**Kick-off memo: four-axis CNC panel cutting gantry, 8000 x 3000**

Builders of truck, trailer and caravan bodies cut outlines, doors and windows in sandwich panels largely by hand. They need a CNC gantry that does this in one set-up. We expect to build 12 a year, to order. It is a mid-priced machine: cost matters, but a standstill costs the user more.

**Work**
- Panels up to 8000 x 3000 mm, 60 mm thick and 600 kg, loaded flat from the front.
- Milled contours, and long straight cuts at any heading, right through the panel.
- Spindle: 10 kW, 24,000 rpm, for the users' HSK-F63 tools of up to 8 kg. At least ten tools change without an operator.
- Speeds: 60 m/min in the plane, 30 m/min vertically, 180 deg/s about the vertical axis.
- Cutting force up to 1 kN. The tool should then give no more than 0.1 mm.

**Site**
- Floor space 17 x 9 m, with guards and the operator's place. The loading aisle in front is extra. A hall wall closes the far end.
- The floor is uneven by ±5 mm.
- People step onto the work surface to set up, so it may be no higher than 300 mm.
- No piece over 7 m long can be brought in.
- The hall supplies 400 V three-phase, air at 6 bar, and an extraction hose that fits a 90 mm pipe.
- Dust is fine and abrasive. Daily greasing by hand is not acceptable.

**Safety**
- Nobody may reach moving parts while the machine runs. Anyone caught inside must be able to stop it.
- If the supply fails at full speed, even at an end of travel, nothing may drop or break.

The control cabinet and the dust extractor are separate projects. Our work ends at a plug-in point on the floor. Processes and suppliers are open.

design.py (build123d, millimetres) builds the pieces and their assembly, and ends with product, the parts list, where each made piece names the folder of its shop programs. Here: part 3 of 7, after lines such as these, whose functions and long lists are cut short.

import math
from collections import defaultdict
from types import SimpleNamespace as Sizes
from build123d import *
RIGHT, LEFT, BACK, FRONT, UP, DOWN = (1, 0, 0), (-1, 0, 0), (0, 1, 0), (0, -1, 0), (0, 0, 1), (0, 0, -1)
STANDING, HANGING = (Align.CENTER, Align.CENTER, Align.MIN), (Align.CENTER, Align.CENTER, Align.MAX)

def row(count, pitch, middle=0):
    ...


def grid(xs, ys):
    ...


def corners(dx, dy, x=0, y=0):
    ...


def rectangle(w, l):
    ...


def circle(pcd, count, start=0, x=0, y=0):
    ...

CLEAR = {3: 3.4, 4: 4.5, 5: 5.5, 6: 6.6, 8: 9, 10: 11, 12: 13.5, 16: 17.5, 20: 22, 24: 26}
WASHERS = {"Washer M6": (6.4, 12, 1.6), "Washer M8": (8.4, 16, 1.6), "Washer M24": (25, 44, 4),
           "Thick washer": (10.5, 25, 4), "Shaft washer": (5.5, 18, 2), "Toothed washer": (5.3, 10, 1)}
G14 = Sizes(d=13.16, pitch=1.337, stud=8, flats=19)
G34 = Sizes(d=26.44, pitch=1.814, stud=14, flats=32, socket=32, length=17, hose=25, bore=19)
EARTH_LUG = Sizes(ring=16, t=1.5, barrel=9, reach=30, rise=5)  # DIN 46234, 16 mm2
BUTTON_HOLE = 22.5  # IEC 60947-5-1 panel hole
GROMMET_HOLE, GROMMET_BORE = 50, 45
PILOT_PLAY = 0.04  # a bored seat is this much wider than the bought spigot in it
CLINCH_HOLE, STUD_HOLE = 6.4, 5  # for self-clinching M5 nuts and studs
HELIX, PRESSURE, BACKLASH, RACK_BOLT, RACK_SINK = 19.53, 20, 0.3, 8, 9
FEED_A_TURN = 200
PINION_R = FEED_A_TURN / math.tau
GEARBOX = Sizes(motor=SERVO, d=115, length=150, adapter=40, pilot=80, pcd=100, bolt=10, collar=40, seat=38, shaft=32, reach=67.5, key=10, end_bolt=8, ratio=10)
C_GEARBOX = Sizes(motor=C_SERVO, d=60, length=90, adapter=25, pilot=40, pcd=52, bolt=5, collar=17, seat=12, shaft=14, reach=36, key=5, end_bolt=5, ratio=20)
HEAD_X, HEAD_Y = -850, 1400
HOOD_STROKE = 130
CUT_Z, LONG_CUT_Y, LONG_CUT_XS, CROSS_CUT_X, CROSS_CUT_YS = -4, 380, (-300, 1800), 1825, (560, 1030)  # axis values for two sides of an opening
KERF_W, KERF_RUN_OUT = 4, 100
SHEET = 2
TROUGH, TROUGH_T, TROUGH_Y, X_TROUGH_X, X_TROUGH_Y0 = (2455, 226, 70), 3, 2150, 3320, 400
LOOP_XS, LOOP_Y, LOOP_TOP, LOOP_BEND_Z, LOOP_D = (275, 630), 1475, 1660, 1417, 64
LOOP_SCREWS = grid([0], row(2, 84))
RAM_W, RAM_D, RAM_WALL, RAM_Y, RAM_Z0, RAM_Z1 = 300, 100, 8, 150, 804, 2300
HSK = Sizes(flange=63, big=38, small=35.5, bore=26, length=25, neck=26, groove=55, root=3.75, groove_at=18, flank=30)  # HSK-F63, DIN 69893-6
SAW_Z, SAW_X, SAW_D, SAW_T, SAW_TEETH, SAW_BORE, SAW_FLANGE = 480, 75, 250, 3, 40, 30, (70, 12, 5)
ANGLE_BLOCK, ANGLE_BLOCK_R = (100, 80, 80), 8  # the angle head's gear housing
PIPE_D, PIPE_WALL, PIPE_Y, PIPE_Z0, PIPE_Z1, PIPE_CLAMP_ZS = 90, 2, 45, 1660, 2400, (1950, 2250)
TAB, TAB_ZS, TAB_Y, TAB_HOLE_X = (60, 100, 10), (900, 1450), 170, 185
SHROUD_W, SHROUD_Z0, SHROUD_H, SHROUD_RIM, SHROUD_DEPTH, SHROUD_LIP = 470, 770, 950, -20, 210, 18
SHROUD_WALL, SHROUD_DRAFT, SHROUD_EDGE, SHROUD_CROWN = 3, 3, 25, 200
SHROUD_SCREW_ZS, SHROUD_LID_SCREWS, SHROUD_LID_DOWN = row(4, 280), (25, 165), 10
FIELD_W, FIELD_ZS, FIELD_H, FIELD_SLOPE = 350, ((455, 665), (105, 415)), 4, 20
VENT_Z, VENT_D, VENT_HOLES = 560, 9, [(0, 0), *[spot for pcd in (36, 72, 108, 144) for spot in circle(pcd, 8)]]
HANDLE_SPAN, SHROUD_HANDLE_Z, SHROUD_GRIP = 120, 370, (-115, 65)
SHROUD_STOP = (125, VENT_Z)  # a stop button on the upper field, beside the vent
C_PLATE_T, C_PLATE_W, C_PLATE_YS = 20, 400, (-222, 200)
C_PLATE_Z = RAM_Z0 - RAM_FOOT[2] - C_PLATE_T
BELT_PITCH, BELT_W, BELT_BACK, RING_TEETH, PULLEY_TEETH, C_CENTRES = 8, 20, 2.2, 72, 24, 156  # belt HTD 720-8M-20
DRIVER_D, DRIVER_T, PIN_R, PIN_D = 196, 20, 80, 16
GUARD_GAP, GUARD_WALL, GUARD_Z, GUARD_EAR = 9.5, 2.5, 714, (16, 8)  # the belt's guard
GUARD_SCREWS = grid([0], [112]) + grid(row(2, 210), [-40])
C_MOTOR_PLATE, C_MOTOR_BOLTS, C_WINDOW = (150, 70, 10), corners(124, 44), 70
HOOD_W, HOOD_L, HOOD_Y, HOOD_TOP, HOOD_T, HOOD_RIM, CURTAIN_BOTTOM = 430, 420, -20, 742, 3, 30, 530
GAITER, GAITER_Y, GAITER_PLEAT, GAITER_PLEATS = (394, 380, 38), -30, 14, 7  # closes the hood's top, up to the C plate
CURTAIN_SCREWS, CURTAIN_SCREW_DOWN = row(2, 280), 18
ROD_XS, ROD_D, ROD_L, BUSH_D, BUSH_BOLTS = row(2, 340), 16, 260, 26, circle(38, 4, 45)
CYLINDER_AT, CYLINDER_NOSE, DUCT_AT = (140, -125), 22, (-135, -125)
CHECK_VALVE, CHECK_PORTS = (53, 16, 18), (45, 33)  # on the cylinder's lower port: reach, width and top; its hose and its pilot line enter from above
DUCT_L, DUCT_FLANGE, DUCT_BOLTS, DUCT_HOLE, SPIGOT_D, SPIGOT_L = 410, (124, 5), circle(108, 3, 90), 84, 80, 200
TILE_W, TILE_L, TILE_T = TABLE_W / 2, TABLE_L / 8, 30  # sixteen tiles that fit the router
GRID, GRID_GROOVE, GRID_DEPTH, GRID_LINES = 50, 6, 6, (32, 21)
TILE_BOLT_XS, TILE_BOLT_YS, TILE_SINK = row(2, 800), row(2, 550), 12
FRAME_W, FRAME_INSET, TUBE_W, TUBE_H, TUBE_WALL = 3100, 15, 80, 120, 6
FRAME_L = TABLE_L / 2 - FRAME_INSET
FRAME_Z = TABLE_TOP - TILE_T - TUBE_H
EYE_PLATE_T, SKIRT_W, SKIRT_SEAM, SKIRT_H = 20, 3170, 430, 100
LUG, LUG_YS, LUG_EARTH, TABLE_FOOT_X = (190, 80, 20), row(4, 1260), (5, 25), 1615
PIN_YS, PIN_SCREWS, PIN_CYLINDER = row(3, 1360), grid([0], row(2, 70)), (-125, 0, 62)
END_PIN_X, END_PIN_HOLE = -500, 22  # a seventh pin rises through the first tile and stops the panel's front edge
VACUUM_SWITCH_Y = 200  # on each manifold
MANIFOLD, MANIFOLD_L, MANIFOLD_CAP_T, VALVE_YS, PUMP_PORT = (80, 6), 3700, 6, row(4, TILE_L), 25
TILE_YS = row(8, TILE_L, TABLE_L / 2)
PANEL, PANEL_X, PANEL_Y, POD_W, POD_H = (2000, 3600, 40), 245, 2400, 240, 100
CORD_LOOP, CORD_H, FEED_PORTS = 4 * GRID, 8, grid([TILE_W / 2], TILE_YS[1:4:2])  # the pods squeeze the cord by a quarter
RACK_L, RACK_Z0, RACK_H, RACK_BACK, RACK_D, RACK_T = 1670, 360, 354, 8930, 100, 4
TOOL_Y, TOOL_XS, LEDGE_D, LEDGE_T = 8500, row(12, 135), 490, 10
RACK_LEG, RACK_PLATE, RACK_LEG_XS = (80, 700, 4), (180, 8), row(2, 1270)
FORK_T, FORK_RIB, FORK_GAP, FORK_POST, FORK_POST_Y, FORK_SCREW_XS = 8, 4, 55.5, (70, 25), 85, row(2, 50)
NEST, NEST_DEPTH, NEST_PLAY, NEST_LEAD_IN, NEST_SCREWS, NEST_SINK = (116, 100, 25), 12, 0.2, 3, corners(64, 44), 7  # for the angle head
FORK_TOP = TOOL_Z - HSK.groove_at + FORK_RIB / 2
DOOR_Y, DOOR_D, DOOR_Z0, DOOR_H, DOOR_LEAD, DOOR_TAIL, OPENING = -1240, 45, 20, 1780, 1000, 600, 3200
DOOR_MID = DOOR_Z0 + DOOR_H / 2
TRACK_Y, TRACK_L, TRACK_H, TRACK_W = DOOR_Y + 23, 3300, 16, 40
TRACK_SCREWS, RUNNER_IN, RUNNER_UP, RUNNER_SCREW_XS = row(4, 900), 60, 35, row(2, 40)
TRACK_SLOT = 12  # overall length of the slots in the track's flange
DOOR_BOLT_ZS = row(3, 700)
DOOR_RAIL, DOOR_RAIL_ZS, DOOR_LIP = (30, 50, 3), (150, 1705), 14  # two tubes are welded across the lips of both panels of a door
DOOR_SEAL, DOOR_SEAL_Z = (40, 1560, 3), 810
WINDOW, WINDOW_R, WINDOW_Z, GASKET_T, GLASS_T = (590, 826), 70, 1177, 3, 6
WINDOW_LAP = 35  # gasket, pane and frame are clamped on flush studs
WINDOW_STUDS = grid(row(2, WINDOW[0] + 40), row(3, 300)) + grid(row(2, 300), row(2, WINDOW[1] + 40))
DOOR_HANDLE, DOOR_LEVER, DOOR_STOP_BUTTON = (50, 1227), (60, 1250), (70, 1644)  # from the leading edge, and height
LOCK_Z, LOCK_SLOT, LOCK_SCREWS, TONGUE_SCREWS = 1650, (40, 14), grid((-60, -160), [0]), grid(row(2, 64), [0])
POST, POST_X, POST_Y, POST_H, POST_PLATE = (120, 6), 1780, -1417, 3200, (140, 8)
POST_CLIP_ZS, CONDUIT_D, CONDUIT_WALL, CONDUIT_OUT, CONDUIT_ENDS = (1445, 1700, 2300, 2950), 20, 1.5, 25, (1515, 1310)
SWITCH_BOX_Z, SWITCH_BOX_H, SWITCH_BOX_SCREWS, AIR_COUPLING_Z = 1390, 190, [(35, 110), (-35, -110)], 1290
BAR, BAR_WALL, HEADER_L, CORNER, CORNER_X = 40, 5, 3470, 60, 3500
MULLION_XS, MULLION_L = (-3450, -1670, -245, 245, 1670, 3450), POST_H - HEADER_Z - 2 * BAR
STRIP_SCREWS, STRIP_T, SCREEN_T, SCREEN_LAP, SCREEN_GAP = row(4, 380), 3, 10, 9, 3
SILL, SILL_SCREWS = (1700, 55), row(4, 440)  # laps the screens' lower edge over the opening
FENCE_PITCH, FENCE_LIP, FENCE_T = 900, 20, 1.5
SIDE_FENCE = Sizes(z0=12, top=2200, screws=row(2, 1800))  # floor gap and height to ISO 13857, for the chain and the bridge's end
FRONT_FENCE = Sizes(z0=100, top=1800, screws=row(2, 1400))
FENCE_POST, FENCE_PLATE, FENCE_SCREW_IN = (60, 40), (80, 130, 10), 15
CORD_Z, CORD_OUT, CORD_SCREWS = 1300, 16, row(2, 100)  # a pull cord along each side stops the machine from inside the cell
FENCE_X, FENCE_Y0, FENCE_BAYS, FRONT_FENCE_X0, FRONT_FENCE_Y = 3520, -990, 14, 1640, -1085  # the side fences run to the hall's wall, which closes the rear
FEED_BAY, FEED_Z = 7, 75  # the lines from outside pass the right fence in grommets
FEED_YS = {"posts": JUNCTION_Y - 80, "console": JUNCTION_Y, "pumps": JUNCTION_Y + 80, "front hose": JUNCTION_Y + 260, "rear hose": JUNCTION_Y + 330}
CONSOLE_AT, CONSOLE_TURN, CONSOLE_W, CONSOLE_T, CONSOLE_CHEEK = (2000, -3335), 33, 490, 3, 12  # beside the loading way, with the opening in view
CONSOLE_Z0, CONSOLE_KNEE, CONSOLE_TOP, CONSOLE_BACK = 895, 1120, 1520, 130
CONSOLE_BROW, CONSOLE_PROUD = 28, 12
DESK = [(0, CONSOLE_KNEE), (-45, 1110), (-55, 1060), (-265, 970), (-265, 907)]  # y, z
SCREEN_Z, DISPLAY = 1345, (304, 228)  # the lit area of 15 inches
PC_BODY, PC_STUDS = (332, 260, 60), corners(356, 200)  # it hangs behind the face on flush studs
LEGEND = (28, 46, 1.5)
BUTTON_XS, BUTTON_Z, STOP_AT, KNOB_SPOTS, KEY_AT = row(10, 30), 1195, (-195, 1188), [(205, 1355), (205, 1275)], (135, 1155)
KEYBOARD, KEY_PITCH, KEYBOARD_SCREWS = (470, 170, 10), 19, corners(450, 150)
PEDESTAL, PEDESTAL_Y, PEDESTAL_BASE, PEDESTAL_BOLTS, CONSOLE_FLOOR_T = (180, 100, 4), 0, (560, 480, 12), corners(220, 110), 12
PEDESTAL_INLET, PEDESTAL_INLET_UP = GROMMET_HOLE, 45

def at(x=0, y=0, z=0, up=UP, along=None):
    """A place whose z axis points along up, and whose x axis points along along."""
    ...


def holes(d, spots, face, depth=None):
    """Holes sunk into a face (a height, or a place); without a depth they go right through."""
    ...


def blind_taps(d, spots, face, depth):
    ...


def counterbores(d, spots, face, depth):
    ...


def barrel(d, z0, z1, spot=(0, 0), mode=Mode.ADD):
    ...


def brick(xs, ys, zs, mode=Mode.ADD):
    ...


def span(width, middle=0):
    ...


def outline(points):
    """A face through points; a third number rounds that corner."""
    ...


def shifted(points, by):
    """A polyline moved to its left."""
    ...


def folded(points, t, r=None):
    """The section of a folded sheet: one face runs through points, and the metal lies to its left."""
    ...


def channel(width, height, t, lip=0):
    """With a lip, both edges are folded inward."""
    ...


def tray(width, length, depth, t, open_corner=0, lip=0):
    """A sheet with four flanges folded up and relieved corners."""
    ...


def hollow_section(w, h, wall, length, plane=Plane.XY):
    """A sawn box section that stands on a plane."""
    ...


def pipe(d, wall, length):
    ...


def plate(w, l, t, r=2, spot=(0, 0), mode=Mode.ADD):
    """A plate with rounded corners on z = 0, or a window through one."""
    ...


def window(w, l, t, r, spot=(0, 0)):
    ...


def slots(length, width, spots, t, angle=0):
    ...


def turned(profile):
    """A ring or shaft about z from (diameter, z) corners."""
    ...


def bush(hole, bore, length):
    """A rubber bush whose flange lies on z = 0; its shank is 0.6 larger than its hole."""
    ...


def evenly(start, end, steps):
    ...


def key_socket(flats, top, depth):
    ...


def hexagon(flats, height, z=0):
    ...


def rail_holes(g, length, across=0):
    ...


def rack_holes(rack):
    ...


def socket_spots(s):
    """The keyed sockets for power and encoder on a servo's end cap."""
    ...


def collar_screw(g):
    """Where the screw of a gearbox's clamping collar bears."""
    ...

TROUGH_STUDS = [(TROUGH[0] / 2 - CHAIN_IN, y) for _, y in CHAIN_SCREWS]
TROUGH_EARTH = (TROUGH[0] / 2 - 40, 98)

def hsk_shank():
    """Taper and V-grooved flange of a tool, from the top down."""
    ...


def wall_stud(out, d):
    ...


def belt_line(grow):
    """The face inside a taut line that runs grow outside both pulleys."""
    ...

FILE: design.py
def make_c_motor_plate():
    t = C_MOTOR_PLATE[2]
    with BuildPart() as part:
        Box(*C_MOTOR_PLATE, align=STANDING)
        holes(C_GEARBOX.pilot + PILOT_PLAY, [(0, 0)], t)
        slots(4, CLEAR[6], C_MOTOR_BOLTS, t, 90)  # they tension the belt
        counterbores(C_GEARBOX.bolt, circle(C_GEARBOX.pcd, 4, 45), t, 5.5)
    return part.part


def make_belt_guard():
    """A pan under the C plate that shuts chips out of the belt; the driver turns in its floor with 1 mm of air. The pulley lies toward +x."""
    height, (ear_d, ear_t), turn = C_PLATE_Z - GUARD_Z, GUARD_EAR, Rot(0, 0, 90)
    screws = [(-y, x) for x, y in GUARD_SCREWS]
    with BuildPart() as part:
        extrude(turn * belt_line(GUARD_GAP + GUARD_WALL), height, dir=UP)
        with BuildSketch(Plane.XY.offset(height - ear_t)):
            for x, y in screws:
                SlotCenterPoint((0.9 * x, 0.9 * y), (x, y), ear_d)
        extrude(amount=ear_t)
        extrude(Pos(0, 0, GUARD_WALL) * turn * belt_line(GUARD_GAP), height, dir=UP, mode=Mode.SUBTRACT)
        holes(DRIVER_D + 2, [(0, 0)], GUARD_WALL, GUARD_WALL)
        brick(span(C_MOTOR_PLATE[1] + 16, C_CENTRES + 5), span(C_MOTOR_PLATE[0]), (height - C_MOTOR_PLATE[2] - 0.5, height), Mode.SUBTRACT)
        holes(CLEAR[5], screws, height, ear_t)
    return part.part


# ---- Dust hood ----
def make_hood_tray():
    """It hangs upside down, so x is mirrored in the machine."""
    with BuildPart() as part:
        tray(HOOD_W, HOOD_L, HOOD_RIM, HOOD_T)
        extrude(Pos(0, -HOOD_Y) * belt_line(GUARD_GAP + GUARD_WALL + 3), HOOD_T, dir=UP, mode=Mode.SUBTRACT)
        face = Pos(0, -HOOD_Y, HOOD_T)
        holes(CLEAR[8], grid(ROD_XS, [0]), face)
        holes(CLEAR[10], [(-CYLINDER_AT[0], CYLINDER_AT[1])], face)
        holes(SPIGOT_D - 6, [(-DUCT_AT[0], DUCT_AT[1])], face)
        for way in (FRONT, RIGHT):
            holes(CLINCH_HOLE, grid(CURTAIN_SCREWS, [0]), at(z=CURTAIN_SCREW_DOWN, up=way))
    return part.part


def make_hood_spigot():
    with BuildPart() as part:
        pipe(SPIGOT_D, PIPE_WALL, SPIGOT_L)
    return part.part


def make_hood_gaiter():
    (w, l, r), height, frame = GAITER, C_PLATE_Z - HOOD_TOP, 2

    def pleated(inset):
        insets = [inset + GAITER_PLEAT * (i % 2) for i in range(2 * GAITER_PLEATS + 1)]
        folds = zip(insets, evenly(frame, height - frame, 2 * GAITER_PLEATS))
        return [Pos(0, 0, z) * outline([(*p, r - by) for p in rectangle(w - 2 * by, l - 2 * by)]) for by, z in folds]

    with BuildPart() as part:
        plate(w, l, frame, r)
        loft(pleated(0), ruled=True)
        extrude(pleated(0)[-1], frame, dir=UP)
        loft(pleated(3), ruled=True, mode=Mode.SUBTRACT)
        window(w - 2 * GAITER_PLEAT - 8, l - 2 * GAITER_PLEAT - 8, height, r - GAITER_PLEAT - 4)
    return part.part


def make_hood_curtain():
    """z = 0 is the tray's top."""
    drop = HOOD_TOP - CURTAIN_BOTTOM
    with BuildPart() as part:
        brick(span(HOOD_W + 4), span(HOOD_L + 4), (-drop, -6))
        brick(span(HOOD_W), span(HOOD_L), (-drop, 0), Mode.SUBTRACT)
        for u in row(7, 54):
            brick(span(1, u), span(HOOD_L + 4), (-drop, -40), Mode.SUBTRACT)
            brick(span(HOOD_W + 4), span(1, u), (-drop, -40), Mode.SUBTRACT)
        for way in (FRONT, RIGHT):
            holes(CLEAR[5], grid(CURTAIN_SCREWS, [0]), at(z=-CURTAIN_SCREW_DOWN, up=way))
    return part.part


def make_hood_rod():
    with BuildPart() as part:
        barrel(ROD_D - 0.04, 0, ROD_L)
        chamfer(part.edges().filter_by(GeomType.CIRCLE), 0.5)
        holes(8, [(0, 0)], at(up=DOWN), 20)
    return part.part


def make_hood_bush():
    with BuildPart() as part:
        barrel(48, 0, 6)
        barrel(BUSH_D, -C_PLATE_T, 50)
        holes(ROD_D, [(0, 0)], 0)
        holes(CLEAR[4], BUSH_BOLTS, 6, 6)
    return part.part


def make_hood_cylinder():
    with BuildPart() as part:
        barrel(CYLINDER_NOSE, -C_PLATE_T, 0)
        turned([(0, 0), (30, 0), (30, 18), (27, 18), (27, HOOD_STROKE + 32), (30, HOOD_STROKE + 32), (30, HOOD_STROKE + 50), (0, HOOD_STROKE + 50)])
        brick((10, CHECK_VALVE[0]), span(CHECK_VALVE[1]), (1, CHECK_VALVE[2]))  # check valve
        barrel(25, 18, HOOD_STROKE + 32, mode=Mode.SUBTRACT)
        barrel(10.08, -C_PLATE_T, 18, mode=Mode.SUBTRACT)
    return part.part


ROD_THREAD = span(22, HOOD_TOP - HOOD_T / 2 - C_PLATE_Z - C_PLATE_T)  # M10 x 1.25, ISO 6432


def make_hood_piston():
    with BuildPart() as part:
        barrel(10, ROD_THREAD[0], HOOD_STROKE + 18)
        barrel(24.92, HOOD_STROKE + 18, HOOD_STROKE + 32)
    return part.part


def make_duct_sleeve():
    with BuildPart() as part:
        pipe(PIPE_D, PIPE_WALL, DUCT_L)
    return part.part


def make_duct_flange():
    d, t = DUCT_FLANGE
    with BuildPart() as part:
        pipe(d, (d - DUCT_HOLE) / 2, t)
        holes(CLEAR[5], DUCT_BOLTS, t)
    return part.part


# ---- Shroud ----
def shroud_body(inset, below=0):
    """The shroud's swell: y runs up it from its open lower edge, and z out of its rim. Its top rounds back in one crown."""
    lean = SHROUD_DEPTH * math.tan(math.radians(SHROUD_DRAFT))
    x, top, depth = SHROUD_W / 2 - SHROUD_LIP - inset, SHROUD_H - SHROUD_LIP - inset, SHROUD_DEPTH - inset
    with BuildPart() as body:
        extrude(Plane.YZ * outline([(-below, 0), (top, 0), (top - lean, depth, SHROUD_CROWN - inset), (-below, depth)]), x, both=True)
        extrude(Plane.XZ * outline([(-x, 0), (x, 0), (x - lean, depth), (lean - x, depth)]), 2 * SHROUD_H, both=True, mode=Mode.INTERSECT)
        flanks = [face for face in body.faces() if abs(face.normal_at().X) > 0.9]
        fillet([edge for face in flanks for edge in face.edges() if edge.center().Z > 1 and edge.center().Y > 1 - below], SHROUD_EDGE - inset)
        shrink = inset * math.tan(math.radians(FIELD_SLOPE / 2))
        for low, high in FIELD_ZS:  # raised fields on the front
            with BuildSketch(Plane.XY.offset(depth)):
                with Locations((0, (low + high) / 2)):
                    RectangleRounded(FIELD_W - 2 * shrink, high - low - 2 * shrink, 25 - shrink)
            extrude(amount=FIELD_H, taper=90 - FIELD_SLOPE)
    return body.part


SHROUD_SCREWS = grid(row(2, SHROUD_W - SHROUD_LIP), [SHROUD_H / 2 + z for z in SHROUD_SCREW_ZS])


def make_shroud():
    with BuildPart() as part:
        add(shroud_body(0))
        brick(span(SHROUD_W), (0, SHROUD_H), (0, SHROUD_WALL))
        on_rim = part.edges().filter_by_position(Axis.Z, SHROUD_WALL - 0.01, SHROUD_WALL + 0.01)
        fillet([edge for edge in on_rim if abs(edge.center().X) < SHROUD_W / 2 - 1 and 1 < edge.center().Y < SHROUD_H - 1], SHROUD_WALL)
        add(shroud_body(SHROUD_WALL, 10), mode=Mode.SUBTRACT)
        holes(CLEAR[5], grid(row(2, HANDLE_SPAN), [0]), Pos(*SHROUD_GRIP, SHROUD_DEPTH), SHROUD_WALL)
        holes(VENT_D, VENT_HOLES, Pos(0, VENT_Z, SHROUD_DEPTH + 10), 30)
        holes(BUTTON_HOLE, [SHROUD_STOP], Pos(0, 0, SHROUD_DEPTH + 10), 30)
        holes(CLEAR[5], SHROUD_SCREWS, SHROUD_WALL, SHROUD_WALL)
    return part.part


SIDE_D = TAB_Y - SHROUD_RIM


def shroud_side(hand):
    """A channel with its web on z = 0; hand * x runs back from the shroud's rim, and y up from its middle."""
    flange = SHROUD_W / 2 - RAM_W / 2 - 3
    section = [(0, 28), (0, 0), (SIDE_D, 0), (SIDE_D, flange)]
    extrude(Plane.XZ * folded(section if hand > 0 else [(-x, z) for x, z in section[::-1]], SHEET), SHROUD_H / 2, both=True)
    brick(span(20, hand * SIDE_D), span(80, -SHROUD_H / 2), (30, flange), Mode.SUBTRACT)  # clears the ram's foot
    holes(CLINCH_HOLE, grid([0], SHROUD_SCREW_ZS), at(0, 0, SHROUD_LIP / 2, (-hand, 0, 0), (0, 0, hand)), SHEET)
    tabs = [z + dz - SHROUD_Z0 - SHROUD_H / 2 for z in TAB_ZS for dz in row(2, 60)]
    holes(CLEAR[6], grid([0], tabs), at(hand * SIDE_D, 0, SHROUD_W / 2 - TAB_HOLE_X, (hand, 0, 0), (0, 0, -hand)), SHEET)
    holes(CLINCH_HOLE, grid([hand * y for y in SHROUD_LID_SCREWS], [SHROUD_H / 2 - SHROUD_LID_DOWN]), SHEET)
    holes(CLEAR[5], grid([hand * 40], row(2, HANDLE_SPAN, SHROUD_HANDLE_Z - SHROUD_H / 2)), SHEET)


def make_shroud_left_side():
    with BuildPart() as part:
        shroud_side(1)
    return part.part


def make_shroud_right_side():
    elbow = Pos(HEAD_Y + SHROUD_RIM - LOOP_Y, LOOP_TOP - SHROUD_Z0 - SHROUD_H / 2, SHEET) * Rot(0, 0, 90)
    with BuildPart() as part:
        shroud_side(-1)
        holes(LOOP_D - 8, [(0, 0)], elbow)
        holes(CLINCH_HOLE, LOOP_SCREWS, elbow)
    return part.part


def make_shroud_lid():
    """It lies upside down over the sides, and is open at the back for the ram and the dust pipe."""
    with BuildPart() as part:
        extrude(Plane.XZ.offset(-SHROUD_RIM) * channel(SHROUD_W + 2 * SHEET, SHROUD_LIP + 2 * SHEET, SHEET), SIDE_D, dir=BACK)
        window(RAM_W + 6, 2 * RAM_D + 6, SHEET, 5, (0, RAM_Y + RAM_D / 2))
        slots(RAM_D, PIPE_D + 6, [(0, PIPE_Y + RAM_D / 2)], SHEET, 90)
        holes(CLEAR[5], grid([SHROUD_RIM + y for y in SHROUD_LID_SCREWS], [2 * SHEET + SHROUD_LID_DOWN]), at(up=RIGHT))
    return part.part


def make_handle():
    with BuildPart() as part:
        x = HANDLE_SPAN / 2
        extrude(Plane.XZ * folded([(x + 8, 0), (x + 8, 38), (-x - 8, 38), (-x - 8, 0)], 16, 5), 9, both=True)
        holes(5, grid(row(2, HANDLE_SPAN), [0]), at(up=DOWN), 12)
    return part.part


# ---- Table ----
GROOVE_XS, GROOVE_YS = (row(n, GRID) for n in GRID_LINES)
TILE_BOLTS = grid(TILE_BOLT_XS, TILE_BOLT_YS)


def make_grid_tile():
    """Cord in its grooves seals an area of any shape; the port in the middle takes a plug, or a distributor for pods."""
    w, l = (lines[-1] - lines[0] + GRID_GROOVE for lines in (GROOVE_XS, GROOVE_YS))
    lands = [spot * Wire.make_rect(GRID - GRID_GROOVE, GRID - GRID_GROOVE) for spot in GridLocations(GRID, GRID, GRID_LINES[0] - 1, GRID_LINES[1] - 1).local_locations]
    grooves = Pos(0, 0, TILE_T) * Face(outline([(*p, GRID_GROOVE / 2) for p in rectangle(w, l)]).outer_wire(), lands)
    with BuildPart() as part:
        Box(TILE_W, TILE_L, TILE_T, align=STANDING)
        counterbores(6, TILE_BOLTS, TILE_T, TILE_SINK)
        holes(G34.d, [(0, 0)], TILE_T)
        extrude(grooves, GRID_DEPTH, dir=DOWN, mode=Mode.SUBTRACT)
    return part.part


END_PIN_FACE = TILE_YS[0] + TILE_BOLT_YS[0] - TUBE_W / 2
END_PIN_SPOT = (END_PIN_X + TILE_W / 2, END_PIN_FACE - PIN_CYLINDER[2] - TILE_YS[0])


def make_pin_tile():
    with BuildPart() as part:
        add(make_grid_tile())
        holes(END_PIN_HOLE, [END_PIN_SPOT], TILE_T)
    return part.part


def make_table_end_tube():
    with BuildPart() as part:
        hollow_section(TUBE_W, TUBE_H, TUBE_WALL, FRAME_W)
    return part.part


SIDE_TUBE_L, CROSS_TUBE_L = FRAME_L - 2 * TUBE_W, FRAME_W - 2 * TUBE_W


def make_table_side_tube():
    with BuildPart() as part:
        hollow_section(TUBE_W, TUBE_H, TUBE_WALL, SIDE_TUBE_L)
    return part.part


def make_table_pin_tube():
    with BuildPart() as part:
        hollow_section(TUBE_W, TUBE_H, TUBE_WALL, SIDE_TUBE_L)
        holes(6, [(x, y + dy) for y in PIN_YS for x, dy in PIN_SCREWS], at(TUBE_W / 2, 0, SIDE_TUBE_L / 2, RIGHT), TUBE_WALL)
    return part.part


def make_table_cross_tube():
    with BuildPart() as part:
        hollow_section(TUBE_W, TUBE_H, TUBE_WALL, CROSS_TUBE_L)
        holes(6, grid([0], [x + tile for tile in row(2, TILE_W) for x in TILE_BOLT_XS]), at(0, TUBE_H / 2, CROSS_TUBE_L / 2, BACK), TUBE_WALL)
    return part.part


def make_pin_cross_tube():
    with BuildPart() as part:
        add(make_table_cross_tube())
        holes(6, PIN_SCREWS, at(-TUBE_W / 2, 0, CROSS_TUBE_L / 2 + END_PIN_X, LEFT), TUBE_WALL)
    return part.part


def make_eye_plate():
    with BuildPart() as part:
        plate(TUBE_W - 4, TUBE_H - 4, EYE_PLATE_T, 10)
        holes(16, [(0, 20)], EYE_PLATE_T)
    return part.part


def make_eye_bolt():
    with BuildPart() as part:
        barrel(16, -27, 0)
        barrel(35, 0, 12)
        with Locations(at(z=35, up=FRONT)):
            Torus(24.5, 7)
    return part.part


def make_table_lug():
    with BuildPart() as part:
        Box(*LUG, align=STANDING)
        holes(20, [(TABLE_FOOT_X - (FRAME_W / 2 - TUBE_W + LUG[0] / 2), 0)], LUG[2])
        holes(8, [LUG_EARTH], LUG[2])
    return part.part


def make_table_foot():
    with BuildPart() as part:
        turned([(0, 0), (140, 0), (140, 8), (50, 26), (34, 26), (34, 45), (20, 45), (20, FRAME_Z + 35), (0, FRAME_Z + 35)])
        holes(CLEAR[10], grid([0], row(2, 110)), 30)  # anchors
    return part.part


def make_skirt(length):
    with BuildPart() as part:
        extrude(Plane.YZ * folded([(-SKIRT_H, 0), (0, 0), (0, 45)], SHEET), length / 2, both=True)
    return part.part


def make_long_skirt():
    return make_skirt(SKIRT_W / 2 + SKIRT_SEAM - 2)


def make_short_skirt():
    return make_skirt(SKIRT_W / 2 - SKIRT_SEAM - 2)


def make_manifold():
    side, wall = MANIFOLD
    with BuildPart() as part:
        hollow_section(side, side, wall, MANIFOLD_L)
        holes(G34.bore, grid([0], VALVE_YS), at(side / 2, 0, MANIFOLD_L / 2, RIGHT), wall)
        holes(PUMP_PORT, [(0, 0)], at(side / 2, 0, MANIFOLD_L / 2, RIGHT), wall)
        holes(G14.d, [(0, VACUUM_SWITCH_Y)], at(side / 2, 0, MANIFOLD_L / 2, RIGHT), wall)  # G1/4
    return part.part


def make_manifold_cap():
    with BuildPart() as part:
        plate(MANIFOLD[0] - 4, MANIFOLD[0] - 4, MANIFOLD_CAP_T, 10)
    return part.part


def make_socket(thread):
    with BuildPart() as part:
        pipe(thread.socket, (thread.socket - thread.d) / 2, thread.length)
    return part.part


def make_zone_valve():
    """Screwed in along -z; its two hose tails point along +z."""
    with BuildPart() as part:
        barrel(G34.d, -G34.stud, 0)
        hexagon(G34.flats, 14)
        brick(span(90), span(50), (14, 80))
        for x in row(2, 50):
            barrel(G34.hose, 80, 110, (x, 0))
    return part.part


VACUUM_SWITCH_L = 65


def make_vacuum_switch():
    with BuildPart() as part:
        barrel(G14.d, -G14.stud, 0)
        hexagon(G14.flats, 10)
        barrel(30, 10, VACUUM_SWITCH_L - 12)
        barrel(12, VACUUM_SWITCH_L - 12, VACUUM_SWITCH_L)  # keyed M12 plug
    return part.part


def make_hose_tail(thread):
    with BuildPart() as part:
        barrel(thread.d, -thread.stud, 0)
        hexagon(thread.flats, 10)
        barrel(thread.hose, 10, 40)
        holes(thread.bore, [(0, 0)], 0)
    return part.part


PLUG_L = 9


def make_port_plug():
    """Its top lies level with the floor of the grooves."""
    with BuildPart() as part:
        barrel(G34.d, -PLUG_L, 0)
        key_socket(12, 0, 6)
    return part.part


def make_port_distributor():
    """Its thread reaches below the grooves; six push-in ports feed the pods' hoses."""
    with BuildPart() as part:
        barrel(G34.d, -GRID_DEPTH - PLUG_L, 0)
        plate(60, 36, 36, 6)
        holes(G34.bore, [(0, 0)], 28, 28 + GRID_DEPTH + PLUG_L)
        holes(8, grid(row(3, 18), [0]), at(z=20, up=FRONT))
    return part.part


def make_sealing_cord():
    with BuildPart() as part:
        Box(CORD_LOOP + GRID_GROOVE, CORD_LOOP + GRID_GROOVE, CORD_H, align=STANDING)
        Box(CORD_LOOP - GRID_GROOVE, CORD_LOOP - GRID_GROOVE, CORD_H, align=STANDING, mode=Mode.SUBTRACT)
    return part.part


def make_stop_pin():
    """An air cylinder whose pin pops up beside the table to locate a panel; drawn down. x is up."""
    with BuildPart() as part:
        brick(span(60), span(94), (0, 12))
        brick(span(40), span(30), (12, PIN_CYLINDER[2] - 11))
        with Locations(at(*PIN_CYLINDER, RIGHT)):
            Cylinder(20, 182, align=STANDING)
            Cylinder(10, 213, align=STANDING)
        holes(CLEAR[6], PIN_SCREWS, 12, 12)
    return part.part


def make_vacuum_pump():
    with BuildPart() as part:
        brick(span(460), (-450, 150), (60, 480))
        fillet(part.edges().filter_by(Axis.Y), 40)
        with Locations(at(0, 150, 270, BACK)):
            Cylinder(150, 420, align=STANDING)
        barrel(200, 480, 720, (0, -200))  # inlet filter
        for spot in corners(340, 480, 0, -150):
            barrel(70, 0, 62, spot)  # rubber mounts
    return part.part


def make_vacuum_pod():
    with BuildPart() as part:
        plate(POD_W, POD_W, POD_H, 25)
    return part.part


def make_panel():
    blade, (x, y) = SAW_X + SAW_T / 2, (HEAD_X - PANEL_X, HEAD_Y - PANEL_Y)
    kerf = lambda start, ends: (start + ends[0] - KERF_RUN_OUT, start + ends[1] + KERF_RUN_OUT)
    with BuildPart() as part:
        Box(*PANEL, align=STANDING)
        brick(span(KERF_W, x + LONG_CUT_Y + blade), kerf(y, LONG_CUT_XS), (0, PANEL[2]), Mode.SUBTRACT)
        brick(kerf(x, CROSS_CUT_YS), span(KERF_W, y + CROSS_CUT_X + blade), (0, PANEL[2]), Mode.SUBTRACT)
    return part.part


# ---- Tool rack ----
def make_rack_back():
    with BuildPart() as part:
        extrude(Plane.YZ * channel(RACK_H, RACK_D, RACK_T), RACK_L / 2, both=True)
    return part.part


LEDGE_Y = RACK_BACK - LEDGE_D / 2


def make_rack_ledge():
    with BuildPart() as part:
        plate(RACK_L - 60, LEDGE_D, LEDGE_T, 5)
        holes(6, NEST_SCREWS, Pos(TOOL_XS[0], TOOL_Y - LEDGE_Y, LEDGE_T))
    return part.part


def make_rack_leg():
    with BuildPart() as part:
        hollow_section(RACK_LEG[0], RACK_LEG[0], RACK_LEG[2], RACK_LEG[1])
    return part.part


def make_rack_front_leg():
    with BuildPart() as part:
        hollow_section(RACK_LEG[0], RACK_LEG[0], RACK_LEG[2], RACK_Z0 - LEDGE_T - RACK_PLATE[1])
    return part.part


def make_rack_plate():
    side, t = RACK_PLATE
    with BuildPart() as part:
        plate(side, side, t, 10)
        holes(CLEAR[12], corners(side - 44, side - 44), t)  # anchors
    return part.part


def make_fork_post():
    height = FORK_TOP - FORK_T - RACK_Z0
    with BuildPart() as part:
        Box(*FORK_POST, height, align=STANDING)
        blind_taps(6, grid(FORK_SCREW_XS, [0]), height, 14)
    return part.part


def fork_rebate():
    """Room for a holder's lower flange, open to the front."""
    with BuildSketch() as rebate:
        SlotCenterPoint((0, -15), (0, 0), HSK.flange + 0.6)
    return rebate.sketch.face()


def make_tool_fork():
    """Drawn upside down. Its rib sits at the root of the holder's V-groove; its mouth is 1.4 narrower, and the arms spring apart at a push of about 50 N."""
    half = [(42, 105, 5), (42, -24, 5), (FORK_GAP / 2 + 3, -24), (FORK_GAP / 2 - 0.7, -14), (FORK_GAP / 2 - 0.7, 0)]
    with BuildPart() as part:
        extrude(outline(half + [(-p[0], *p[1:]) for p in half[::-1]]), FORK_T)
        holes(FORK_GAP, [(0, 0)], FORK_T)
        window(FORK_GAP - 6, 70, FORK_T, 10, (0, 25))  # frees the arms
        extrude(Pos(0, 0, FORK_RIB) * fork_rebate(), FORK_T, dir=UP, mode=Mode.SUBTRACT)
        holes(CLEAR[6], grid(FORK_SCREW_XS, [FORK_POST_Y]), FORK_T)
    return part.part


NEST_POCKET = (ANGLE_BLOCK[0] + NEST_PLAY, ANGLE_BLOCK[1] + NEST_PLAY, ANGLE_BLOCK_R - 1)


def make_head_nest():
    """The angle head is set down in it on its gear housing, which keeps it upright and holds its pin's heading within 0.15 degrees."""
    (w, l, r), floor = NEST_POCKET, NEST[2] - NEST_DEPTH
    with BuildPart() as part:
        Box(*NEST, align=STANDING)
        with BuildSketch(Plane.XY.offset(floor)):
            RectangleRounded(w, l, r)
        extrude(amount=NEST_DEPTH, mode=Mode.SUBTRACT)
        chamfer(part.faces().sort_by(Axis.Z)[-1].inner_wires()[0].edges(), NEST_LEAD_IN)
        counterbores(6, NEST_SCREWS, floor, NEST_SINK)
    return part.part


def make_tool_holder():
    with BuildPart() as part:
        turned(hsk_shank() + [(40, -HSK.neck), (40, -50), (50, -50), (50, -73), (16, -73), (16, -150), (0, -150)])
    return part.part


# ---- Guards: a door panel's face lies on z = 0, x runs to the left as it stands, and y is up ----
def door_panel(width, hand, bolt_hole):
    """hand is the way along x to the edge that is bolted to the other panel."""
    tray(width, DOOR_H, DOOR_D, SHEET, 2 * RUNNER_IN, DOOR_LIP)
    holes(bolt_hole, grid(DOOR_BOLT_ZS, [0]), at(hand * width / 2, 0, DOOR_D / 2, (hand, 0, 0)), SHEET)
    middle = -hand * (width / 2 - RUNNER_IN)
    holes(CLEAR[6], grid([middle + x for x in RUNNER_SCREW_XS], row(2, DOOR_H - 2 * RUNNER_UP)), SHEET)


def lead_panel(hand, screws):
    """The panel at a door's leading edge, with the slot for the lock's tongue."""
    edge = at(-hand * DOOR_LEAD / 2, LOCK_Z - DOOR_MID, DOOR_D / 2, (-hand, 0, 0))
    door_panel(DOOR_LEAD, hand, CLEAR[5])
    extrude(edge * outline([(*p, 3) for p in rectangle(*LOCK_SLOT)]), SHEET, dir=(hand, 0, 0), mode=Mode.SUBTRACT)
    holes(CLEAR[5], screws, edge, SHEET)

def make_window_panel():
    with BuildPart() as part:
        lead_panel(1, TONGUE_SCREWS)
        window(*WINDOW, SHEET, WINDOW_R, (0, WINDOW_Z - DOOR_MID))
        holes(STUD_HOLE, WINDOW_STUDS, Pos(0, WINDOW_Z - DOOR_MID, SHEET))
        holes(CLEAR[5], grid([DOOR_HANDLE[0] - DOOR_LEAD / 2], row(2, HANDLE_SPAN, DOOR_HANDLE[1] - DOOR_MID)), SHEET)
    return part.part


def make_lock_panel():
    with BuildPart() as part:
        lead_panel(-1, LOCK_SCREWS)
        holes(BUTTON_HOLE, [(DOOR_LEAD / 2 - x, z - DOOR_MID) for x, z in (DOOR_LEVER, DOOR_STOP_BUTTON)], SHEET)
    return part.part


def make_tail_panel():
    with BuildPart() as part:
        door_panel(DOOR_TAIL, 1, CLINCH_HOLE)
    return part.part


def make_door_rail():
    with BuildPart() as part:
        hollow_section(*DOOR_RAIL, DOOR_LEAD + DOOR_TAIL)
    return part.part


def make_door_seal():
    with BuildPart() as part:
        Box(*DOOR_SEAL, align=STANDING)
    return part.part


def window_layer(t, hole):
    plate(WINDOW[0] + 2 * WINDOW_LAP, WINDOW[1] + 2 * WINDOW_LAP, t, WINDOW_R + WINDOW_LAP)
    holes(hole, WINDOW_STUDS, t)


def make_window_gasket():
    with BuildPart() as part:
        window_layer(GASKET_T, CLEAR[5])
        window(WINDOW[0] - 20, WINDOW[1] - 20, GASKET_T, WINDOW_R - 10)
    return part.part


def make_window_glass():
    """Its holes leave it room to grow."""
    with BuildPart() as part:
        window_layer(GLASS_T, 9)
    return part.part


def make_window_frame():
    with BuildPart() as part:
        window_layer(SHEET, CLEAR[5])
        window(*WINDOW, SHEET, WINDOW_R)
    return part.part


def track_section(play=0):
    half = [(TRACK_W / 2, 0), (TRACK_W / 2, 3), (3 + play, 3), (3 + play, 9 - play), (6 + play, 11 - play), (6 + play, TRACK_H - 2), (3, TRACK_H)]
    return Plane.YZ * outline(half + [(-y, z) for y, z in half[::-1]])


TRACK_HOLES = grid(TRACK_SCREWS, [11])


def make_door_track():
    """Ordered with a round hole that locates it near the middle of the opening, and slots for the other screws"""
    *slotted, fixed = TRACK_HOLES
    with BuildPart() as part:
        extrude(track_section(), TRACK_L / 2, both=True)
        holes(CLEAR[5], [fixed], 3)
        slots(TRACK_SLOT - CLEAR[5], CLEAR[5], slotted, 3)
    return part.part


RUNNER_FACE = TRACK_Y - DOOR_Y - SHEET


def make_door_runner():
    """A roller cassette that wraps the track's head; z = 0 is the track's base."""
    with BuildPart() as part:
        brick(span(90), span(2 * RUNNER_FACE), (8, DOOR_Z0 + RUNNER_UP + 20))
        extrude(track_section(0.1), 50, both=True, mode=Mode.SUBTRACT)
        holes(6, grid(RUNNER_SCREW_XS, [DOOR_Z0 + RUNNER_UP]), at(up=FRONT))
    return part.part


def panel_stem(length=40):
    """The M22 stem of a panel control, with its contacts."""
    barrel(22, -length, 0)


def make_panel_nut():
    with BuildPart() as part:
        pipe(28, 3, 6)
    return part.part


def make_door_lock():
    """z = 0 lies inside the door's edge, and x is up. The slot leaves the tongue 3 mm all round."""
    with BuildPart() as part:
        brick((-190, 30), span(34), (-44, 0))
        brick(span(36), span(12), (-42, 0), Mode.SUBTRACT)
        holes(5, LOCK_SCREWS, 0, 12)
    return part.part


def make_lock_tongue():
    """The lock's bolt drops into its eye."""
    with BuildPart() as part:
        brick(span(84), span(30), (-8, 0))
        extrude(Plane.XZ * outline([(-15, 0), (15, 0), (15, 42), (10, 48), (-10, 48), (-15, 42)]), 3, both=True)
        brick(span(14), span(6), (22, 36), Mode.SUBTRACT)
        holes(5, TONGUE_SCREWS, 0)
    return part.part


def make_door_lever():
    with BuildPart() as part:
        barrel(44, 0, 10)
        barrel(20, 10, 45)
        brick((-12, 100), span(22), (32, 48))
        panel_stem(30)
    return part.part


def make_stop_button():
    with BuildPart() as part:
        turned([(0, 0), (29, 0), (29, 16), (40, 20), (40, 28), (30, 34), (0, 36)])
        panel_stem()
    return part.part


def make_stop_collar():
    with BuildPart() as part:
        pipe(60, (60 - BUTTON_HOLE) / 2, LEGEND[2])
    return part.part


def make_push_button():
    with BuildPart() as part:
        turned([(0, 0), (28, 0), (28, 7), (24, 9), (22, 9), (22, 7), (0, 7)])
        panel_stem()
    return part.part


def make_override_knob():
    with BuildPart() as part:
        turned([(0, 0), (50, 0), (50, 5), (42, 8), (38, 26), (0, 28)])
        panel_stem()
    return part.part


def make_key_switch():
    with BuildPart() as part:
        barrel(28, 0, 14)
        brick(span(3), span(22), (14, 42))
        panel_stem()
    return part.part


def make_post():
    side, wall = POST
    with BuildPart() as part:
        hollow_section(side, side, wall, POST_H - POST_PLATE[1])
        holes(6, grid([0], [AIR_COUPLING_Z, *POST_CLIP_ZS]) + [(x, SWITCH_BOX_Z + z) for x, z in SWITCH_BOX_SCREWS], at(0, -side / 2, -POST_PLATE[1], FRONT), wall)
    return part.part


def make_post_plate():
    """It is welded all round to a plate that is cast into the floor"""
    side, t = POST_PLATE
    with BuildPart() as part:
        plate(side, side, t, 10)
    return part.part


def make_conduit(length):
    with BuildPart() as part:
        pipe(CONDUIT_D, CONDUIT_WALL, length)
    return part.part


def make_right_conduit():
    return make_conduit(POST_H - CONDUIT_ENDS[0])


def make_left_conduit():
    return make_conduit(POST_H - CONDUIT_ENDS[1])


def make_conduit_bush():
    with BuildPart() as part:
        bush(CONDUIT_D - 2 * CONDUIT_WALL, 9, 12)
    return part.part


def make_air_coupling():
    """The quick coupling for a blow gun, on a stud toward +y; the conduit with its hose stands on it."""
    top = CONDUIT_ENDS[1] - AIR_COUPLING_Z
    with BuildPart() as part:
        turned([(0, top), (22, top), (22, -8), (27, -10), (27, -30), (12, -30), (12, -12), (0, -12)])
        wall_stud(CONDUIT_OUT, 6)
    return part.part


def make_switch_box():
    top = CONDUIT_ENDS[0] - SWITCH_BOX_Z
    with BuildPart() as part:
        plate(110, 2 * top, 6, 8)
        plate(110, SWITCH_BOX_H, 70, 8)
        brick(span(70), span(18), (70, 92))  # handle
        with Locations(at(0, SWITCH_BOX_H / 2, CONDUIT_OUT, BACK)):
            Cylinder(CONDUIT_D / 2 + 2, top - SWITCH_BOX_H / 2, align=STANDING)  # the conduit's gland
        holes(CLEAR[6], SWITCH_BOX_SCREWS, 6, 6)
    return part.part


def make_corner_post():
    with BuildPart() as part:
        hollow_section(CORNER, CORNER, BAR_WALL, POST_H - FENCE_PLATE[2])
    return part.part


def make_top_rail():
    with BuildPart() as part:
        hollow_section(CORNER, BAR, BAR_WALL, HEADER_L)
    return part.part


def make_header():
    """z = 0 is the middle of the opening, and its face toward -y takes the doors' upper track."""
    with BuildPart() as part:
        hollow_section(CORNER, BAR, BAR_WALL, HEADER_L)
        holes(5, [(y, x) for x, y in TRACK_HOLES], at(0, -BAR / 2, TRACK_L / 2, FRONT), BAR_WALL)
        holes(5, grid([0], SILL_SCREWS), at(z=SILL[0] / 2, up=RIGHT))
    return part.part


def make_stand_off():
    with BuildPart() as part:
        hollow_section(BAR, BAR, BAR_WALL, TRACK_Y - CORNER / 2 - POST_Y - POST[0] / 2)
    return part.part


def make_mullion():
    with BuildPart() as part:
        hollow_section(BAR, BAR, BAR_WALL, MULLION_L)
        holes(5, grid([0], STRIP_SCREWS), at(0, -BAR / 2, MULLION_L / 2, FRONT), BAR_WALL)
    return part.part


def make_glazing_strip():
    with BuildPart() as part:
        plate(BAR, MULLION_L - 2 * (SILL[1] - BAR) - 4, STRIP_T)
        holes(CLEAR[5], grid([0], STRIP_SCREWS), STRIP_T)
    return part.part


def make_sill_strip():
    with BuildPart() as part:
        plate(SILL[0] - 1, SILL[1], STRIP_T, spot=(0, (SILL[1] - BAR) / 2))
        holes(CLEAR[5], grid(SILL_SCREWS, [0]), STRIP_T)
    return part.part


def make_screen(bay):
    """One edge hangs on its strip's two middle screws; the other slides under the next strip as the sheet warms."""
    with BuildPart() as part:
        brick((-SCREEN_LAP, MULLION_XS[bay + 1] - MULLION_XS[bay] - SCREEN_LAP - SCREEN_GAP), span(MULLION_L - 4), (0, SCREEN_T))
        holes(CLEAR[5], grid([0], STRIP_SCREWS[1:3]), SCREEN_T)
        holes(8, grid([0], STRIP_SCREWS[::3]), SCREEN_T)
    return part.part


def fence_middle(fence):
    return (fence.z0 + fence.top) / 2


def fence_post(fence):
    """Its face toward -y takes the panels."""
    hollow_section(*FENCE_POST, BAR_WALL, fence.top - FENCE_PLATE[2])
    holes(5, grid(row(2, 2 * FENCE_SCREW_IN), fence.screws), at(0, -FENCE_POST[1] / 2, fence_middle(fence) - FENCE_PLATE[2], FRONT), BAR_WALL)


CORD_FACE = at(0, FENCE_POST[1] / 2, CORD_Z - FENCE_PLATE[2], BACK, LEFT)


def make_fence_post():
    with BuildPart() as part:
        fence_post(SIDE_FENCE)
        holes(5, grid([0], CORD_SCREWS), CORD_FACE, BAR_WALL)  # for the cord's eye or switch
    return part.part


def make_front_fence_post():
    with BuildPart() as part:
        fence_post(FRONT_FENCE)
    return part.part


def make_cord_eye():
    with BuildPart() as part:
        barrel(5, -8, 0)
        barrel(12, 0, 8)
        with Locations(at(z=CORD_OUT, up=RIGHT)):
            Torus(8, 2.5)
    return part.part


def make_cord_switch():
    with BuildPart() as part:
        plate(40, 120, 6, 5)
        plate(40, 80, 45, 5)
        barrel(22, 45, 55, (0, 15))  # reset button
        holes(CLEAR[5], grid([0], CORD_SCREWS), 6)
    return part.part


def make_fence_plate():
    _, across, t = FENCE_PLATE
    with BuildPart() as part:
        plate(*FENCE_PLATE, 8)
        holes(CLEAR[10], grid([0], row(2, across - 34)), t)  # anchors, one on each side of the fence
    return part.part


def fence_screws(fence):
    return grid(row(2, FENCE_PITCH - 2 * FENCE_SCREW_IN), fence.screws)


def fence_panel(fence):
    extrude(Plane.YZ * channel(fence.top - fence.z0, FENCE_LIP, FENCE_T), FENCE_PITCH / 2 - 2, both=True)
    holes(CLEAR[6], fence_screws(fence), FENCE_T)


def make_fence_panel():
    with BuildPart() as part:
        fence_panel(SIDE_FENCE)
    return part.part


def make_front_fence_panel():
    with BuildPart() as part:
        fence_panel(FRONT_FENCE)
    return part.part


FEED_HOLES = [(y - FENCE_Y0 - (FEED_BAY + 0.5) * FENCE_PITCH, FEED_Z - fence_middle(SIDE_FENCE)) for y in FEED_YS.values()]


def make_feed_panel():
    with BuildPart() as part:
        fence_panel(SIDE_FENCE)
        holes(GROMMET_HOLE, FEED_HOLES, FENCE_T)
    return part.part


# ---- Console ----
BACK_SCREW_ZS = (60, 560)


def make_console_cheek():
    """x runs back from the screen's face, and y up from the console's underside."""
    top, proud = CONSOLE_TOP + 6, shifted(DESK, -10)
    shape = [(CONSOLE_BACK, CONSOLE_Z0), (CONSOLE_BACK, top, 10), (-CONSOLE_PROUD - 4, top, 20), (-CONSOLE_PROUD - 4, proud[0][1], 8), (*proud[1], 15), (*proud[2], 8), (*proud[3], 25), (proud[4][0], CONSOLE_Z0, 25)]
    with BuildPart() as part:
        extrude(outline([(y, z - CONSOLE_Z0, *r) for y, z, *r in shape]), CONSOLE_CHEEK)
        for z in BACK_SCREW_ZS:
            blind_taps(5, [(0, 0)], at(CONSOLE_BACK, z, CONSOLE_CHEEK / 2, RIGHT), 12)
    return part.part


CONTROL_SPOTS = grid(BUTTON_XS, [BUTTON_Z]) + KNOB_SPOTS + [STOP_AT, KEY_AT]


def make_console_face():
    """Its back lies on z = 0; y = 0 is the screen's middle."""
    with BuildPart() as part:
        brick(span(CONSOLE_W), (CONSOLE_KNEE - 10 - SCREEN_Z, CONSOLE_TOP - CONSOLE_T - SCREEN_Z), (0, CONSOLE_T))
        window(DISPLAY[0] + 4, DISPLAY[1] + 4, CONSOLE_T, 4)
        holes(STUD_HOLE, PC_STUDS, CONSOLE_T)
        holes(BUTTON_HOLE, [(x, z - SCREEN_Z) for x, z in CONTROL_SPOTS], CONSOLE_T)
    return part.part


def make_console_roof():
    """Upside down, with the brow that overhangs the face folded up."""
    with BuildPart() as part:
        extrude(Plane.YZ * folded([(-CONSOLE_PROUD, CONSOLE_BROW), (-CONSOLE_PROUD, 0), (CONSOLE_BACK, 0)], CONSOLE_T, 8), CONSOLE_W / 2, both=True)
    return part.part


def desk_place():
    """The middle of the desk's slope, on its upper face."""
    (y0, z0), (y1, z1) = DESK[2:4]
    return at(0, (y0 + y1) / 2, (z0 + z1) / 2, (0, z1 - z0, y0 - y1))


def make_console_desk():
    """The slope's underside is z = 0."""
    points = [tuple((desk_place().inverse() * Pos(0, y, z)).position + (0, 0, CONSOLE_T))[1:] for y, z in [(-1, CONSOLE_KNEE), *DESK[1:]]]
    with BuildPart() as part:
        extrude(Plane.YZ * folded(points, CONSOLE_T, 6), CONSOLE_W / 2, both=True)
        holes(CLINCH_HOLE, KEYBOARD_SCREWS, CONSOLE_T, CONSOLE_T)
        holes(18, [(0, 50)], CONSOLE_T, CONSOLE_T)  # the keyboard's lead
    return part.part


def make_console_floor():
    with BuildPart() as part:
        brick(span(CONSOLE_W), (DESK[-1][0], CONSOLE_BACK), (0, CONSOLE_FLOOR_T))
        holes(8, PEDESTAL_BOLTS, Pos(0, PEDESTAL_Y, CONSOLE_FLOOR_T))
        holes(70, [(0, PEDESTAL_Y)], CONSOLE_FLOOR_T)
    return part.part


def make_console_back():
    height = CONSOLE_TOP - CONSOLE_Z0
    with BuildPart() as part:
        plate(CONSOLE_W + 2 * CONSOLE_CHEEK + 4, height, SHEET, 5, (0, height / 2))
        holes(CLEAR[5], grid(row(2, CONSOLE_W + CONSOLE_CHEEK), BACK_SCREW_ZS), SHEET)
        slots(200, 5, grid([0], row(8, 16, 480)), SHEET)
    return part.part


PEDESTAL_TOP_T = 8
PEDESTAL_L = CONSOLE_Z0 - PEDESTAL_TOP_T - PEDESTAL_BASE[2]


def make_pedestal():
    """Along x, with its back upward."""
    with BuildPart() as part:
        hollow_section(*PEDESTAL, PEDESTAL_L, Plane.YZ)
        holes(PEDESTAL_INLET, [(PEDESTAL_INLET_UP, 0)], PEDESTAL[1] / 2, PEDESTAL[2])  # the conduit's way in
    return part.part


def make_pedestal_top():
    with BuildPart() as part:
        plate(250, 140, PEDESTAL_TOP_T, 10)
        holes(CLEAR[8], PEDESTAL_BOLTS, PEDESTAL_TOP_T)
        holes(70, [(0, 0)], PEDESTAL_TOP_T)
    return part.part


def make_pedestal_base():
    with BuildPart() as part:
        plate(*PEDESTAL_BASE, 40)
        holes(CLEAR[12], corners(PEDESTAL_BASE[0] - 80, PEDESTAL_BASE[1] - 80), PEDESTAL_BASE[2])  # anchors
    return part.part


def make_panel_pc():
    """Its flange bears on the back of the console's face at z = 0, and its glass stands in the window."""
    w, h, depth = PC_BODY
    with BuildPart() as part:
        brick(span(w + 40), span(h), (-2, 0))
        brick(span(w), span(h), (-depth, 0))
        plate(DISPLAY[0] + 2, DISPLAY[1] + 2, CONSOLE_T - 1, 3)
        holes(CLEAR[5], PC_STUDS, 0)
    return part.part


def make_legend_plate():
    """Clamped under a control's bezel; its field stands above it."""
    w, h, t = LEGEND
    with BuildPart() as part:
        plate(w, h, t, 2, (0, (h - w) / 2))
        holes(BUTTON_HOLE, [(0, 0)], t)
    return part.part


def make_keyboard():
    w, l, t = KEYBOARD
    columns = row(15, KEY_PITCH, -72) + row(3, KEY_PITCH, 107) + row(4, KEY_PITCH, 180)
    with BuildPart() as part:
        plate(w, l, t, 6)
        with Locations(*[(x, y, t) for x, y in grid(columns, row(5, KEY_PITCH, -14) + [54])]):
            Box(KEY_PITCH - 4, KEY_PITCH - 4, 6, align=STANDING)
        holes(CLEAR[5], KEYBOARD_SCREWS, t)
    return part.part


# ---- Putting it together: each copy gets its place, body, joins and step ----
PLACES, BODIES, JOINS, ORDER, MOUNTED, SLINGS, TILES, ABSORBERS, KEY = defaultdict(list), defaultdict(list), [], [], [], [], {}, {}, {"earth": []}


def copies(piece, shape):
    return [place * shape for place in PLACES[piece]]


def join(kind, these, those):
    JOINS.extend([a, b, kind] for a in these for b in those)


def axis_of(place, sign=1):
    return tuple(round(sign * v, 6) + 0.0 for v in place.z_axis.direction)


def point(place, z=0):
    return [round(v, 3) for v in (place * Pos(0, 0, z)).position]


def spots(frame, points):
    return [frame * Pos(*point) for point in points]


class Group:
    """Steps of the assembly; a group with a name is built aside and mounted as one."""

    def __init__(self, name=None, body="frame"):
        self.name, self.body, self.steps = name, body, [] if name else ORDER

    def copy(self, piece, place, body=None):
        PLACES[piece].append(place)
        name = f"{piece}-{len(PLACES[piece])}"
        BODIES[body or self.body].append(name)
        return name

    def step(self, names, way, travel):
        """Without a travel, way is a path of several moves from the place outward."""
        move = {"from": way, "travel": travel} if travel else {"path": way}
        self.steps.append({"put": names[:], **(move if self.steps else {})})
        return names

    def put(self, piece, *places, way=None, travel=200, body=None, **joins):
        """Without a way, a piece comes in along its own z axis."""
        names = [self.copy(piece, place, body) for place in places]
        for kind, others in joins.items():
            join(kind, names, others)
        return self.step(names, way or axis_of(places[0]), travel)

    def unit(self, parts, way, travel=200):
        """The parts (piece, place, body) of one bought unit."""
        return self.step([self.copy(*part) for part in parts], way, travel)

    def screws(self, piece, face, points=((0, 0),), body=None, travel=None, washer=None):
        if washer:
            self.put(washer, *spots(face, points), travel=travel or 20, body=body)
            face = face * Pos(0, 0, WASHERS[washer][2])
        return self.put(piece, *spots(face, points), travel=travel or int(piece.rpartition("x")[2]) + 5, body=body)

    def clinch(self, sheet, face, points):
        """Nuts pressed into a sheet; face is its far side from the screws."""
        return self.put("Clinch nut M5", *spots(face, points), travel=10, press=sheet)

    def studs(self, sheet, underside, points, piece="Stud M5x16"):
        return self.put(piece, *spots(underside, points), way=axis_of(underside, -1), travel=25, press=sheet)

    def mount(self, group, way, travel=None):
        ORDER.append({"group": group.name, "steps": group.steps})
        self.step(["@" + group.name], way, travel)


def lay_rail(group, piece, g, length, place, screw):
    names = group.put(piece, place, travel=60)
    group.screws(screw, place * Pos(0, 0, g.h - g.sink), rail_holes(g, length))
    return names


def lay_rack(group, piece, rack, place, screw):
    """place: the middle of the rack's back, at its base."""
    names = group.put(piece, place, travel=60)
    group.screws(screw, place * Pos(0, 0, rack.side - RACK_SINK), grid(rack_holes(rack), [rack.bolt_in]))
    return names


def push_screw(group, name, tip, reach, d=8, length=40):
    """Its tip touches what it shifts."""
    screw = Group(f"{name} push screw", group.body)
    screw.screws(f"Bolt M{d}x{length}", tip * Pos(0, 0, length))
    screw.put(f"Nut M{d}", tip * Pos(0, 0, reach), way=axis_of(tip, -1), travel=length)
    group.mount(screw, axis_of(tip), reach + 5)


def limit_switch(group, face, reach):
    """Its lock nut bears reach behind the sensing face."""
    group.put("Limit switch", face, travel=60)
    group.put("Switch nut", face * Pos(0, 0, reach), travel=75 - reach)
    return face


def earth_screw(group, place):
    group.put("Earth lug", place, travel=20)
    group.screws("Screw M8x16", place * Pos(0, 0, EARTH_LUG.t))
    KEY["earth"].append(place * at(EARTH_LUG.reach, 0, EARTH_LUG.rise, RIGHT))


def earth_stud(group, sheet, underside, t):
    group.studs(sheet, underside, [(0, 0)])
    group.screws("Nut M5", underside * Pos(0, 0, t), travel=20, washer="Toothed washer")
    return point(underside, t + 8)


def lay_troughs(group, name, places):
    """Two lengths end to end; the last has the studs for the chain's fixed end."""
    plain, studded = group.put("Trough", places[0]), Group(name, group.body)
    last = studded.put("Trough", places[1])
    studded.studs(last, places[1], TROUGH_STUDS)
    KEY[name] = earth_stud(studded, last, places[1] * Pos(*TROUGH_EARTH), TROUGH_T)
    join("weld", plain, last)
    group.mount(studded, UP, 200)
    return plain + last


def mesh_turn(drive, rack_place, rack):
    """How far a drive's shaft is turned so that a tooth of its pinion stands in a gap of the rack."""
    middle = (rack_place.inverse() * drive * Pos(0, 0, -GEARBOX.seat - rack.face / 2)).position
    pitch = FEED_A_TURN / rack.teeth
    ahead = (middle.Z * math.tan(math.radians(HELIX)) - rack.length / 2 - middle.X) % pitch
    return 180 + math.degrees(ahead / PINION_R)


def put_gearbox(group, name, prefix, place, shaft_place):
    """Its output face is at place; name begins the names of the two turning bodies."""
    _, output, sun = group.unit([(f"{prefix}earbox case", place), (f"{prefix}earbox output", shaft_place, f"{name} pinion"),
                                 (f"{prefix}earbox input", place, f"{name} rotor")], axis_of(place), 120)
    KEY[name] = Sizes(sun=sun, output=output, place=place)


def put_beside(group, piece, face, points, lift, way_out):
    """Fasteners that pass a drive: their way out is up by lift, aside, and then way_out."""
    for x, y in points:
        aside = axis_of(face * at(up=(0, math.copysign(1, y), 0)), 40)
        group.put(piece, face * Pos(x, y), way=[axis_of(face, lift), aside, way_out], travel=None)


def put_servo(group, name, box, way_out):
    drive, s, kind = KEY[name], box.motor, "C servo" if box is C_GEARBOX else "Servo"
    top = drive.place * Pos(0, 0, box.length)
    tail = top * Pos(0, 0, s.length + s.brake)
    parts = [(f"{kind} case", top), (f"{kind} rotor", top, f"{name} rotor"), (f"{kind} encoder", tail)]
    drive.case, drive.rotor, *_ = group.unit(parts + [(f"{kind} brake", top * Pos(0, 0, s.length))] * bool(s.brake), [axis_of(top, s.reach + 2), way_out], None)
    drive.sockets = spots(tail * Pos(0, 0, 1.6 * s.cap), socket_spots(s))
    join("clamp", [drive.sun], [drive.rotor])
    put_beside(group, "Screw M4x16" if box is C_GEARBOX else "Screw M8x30", top * Pos(0, 0, s.flange), circle(s.pcd, 4, 45), 35, way_out)
    group.screws("Screw M5x16", drive.place * collar_screw(box), body=f"{name} rotor", travel=s.side)
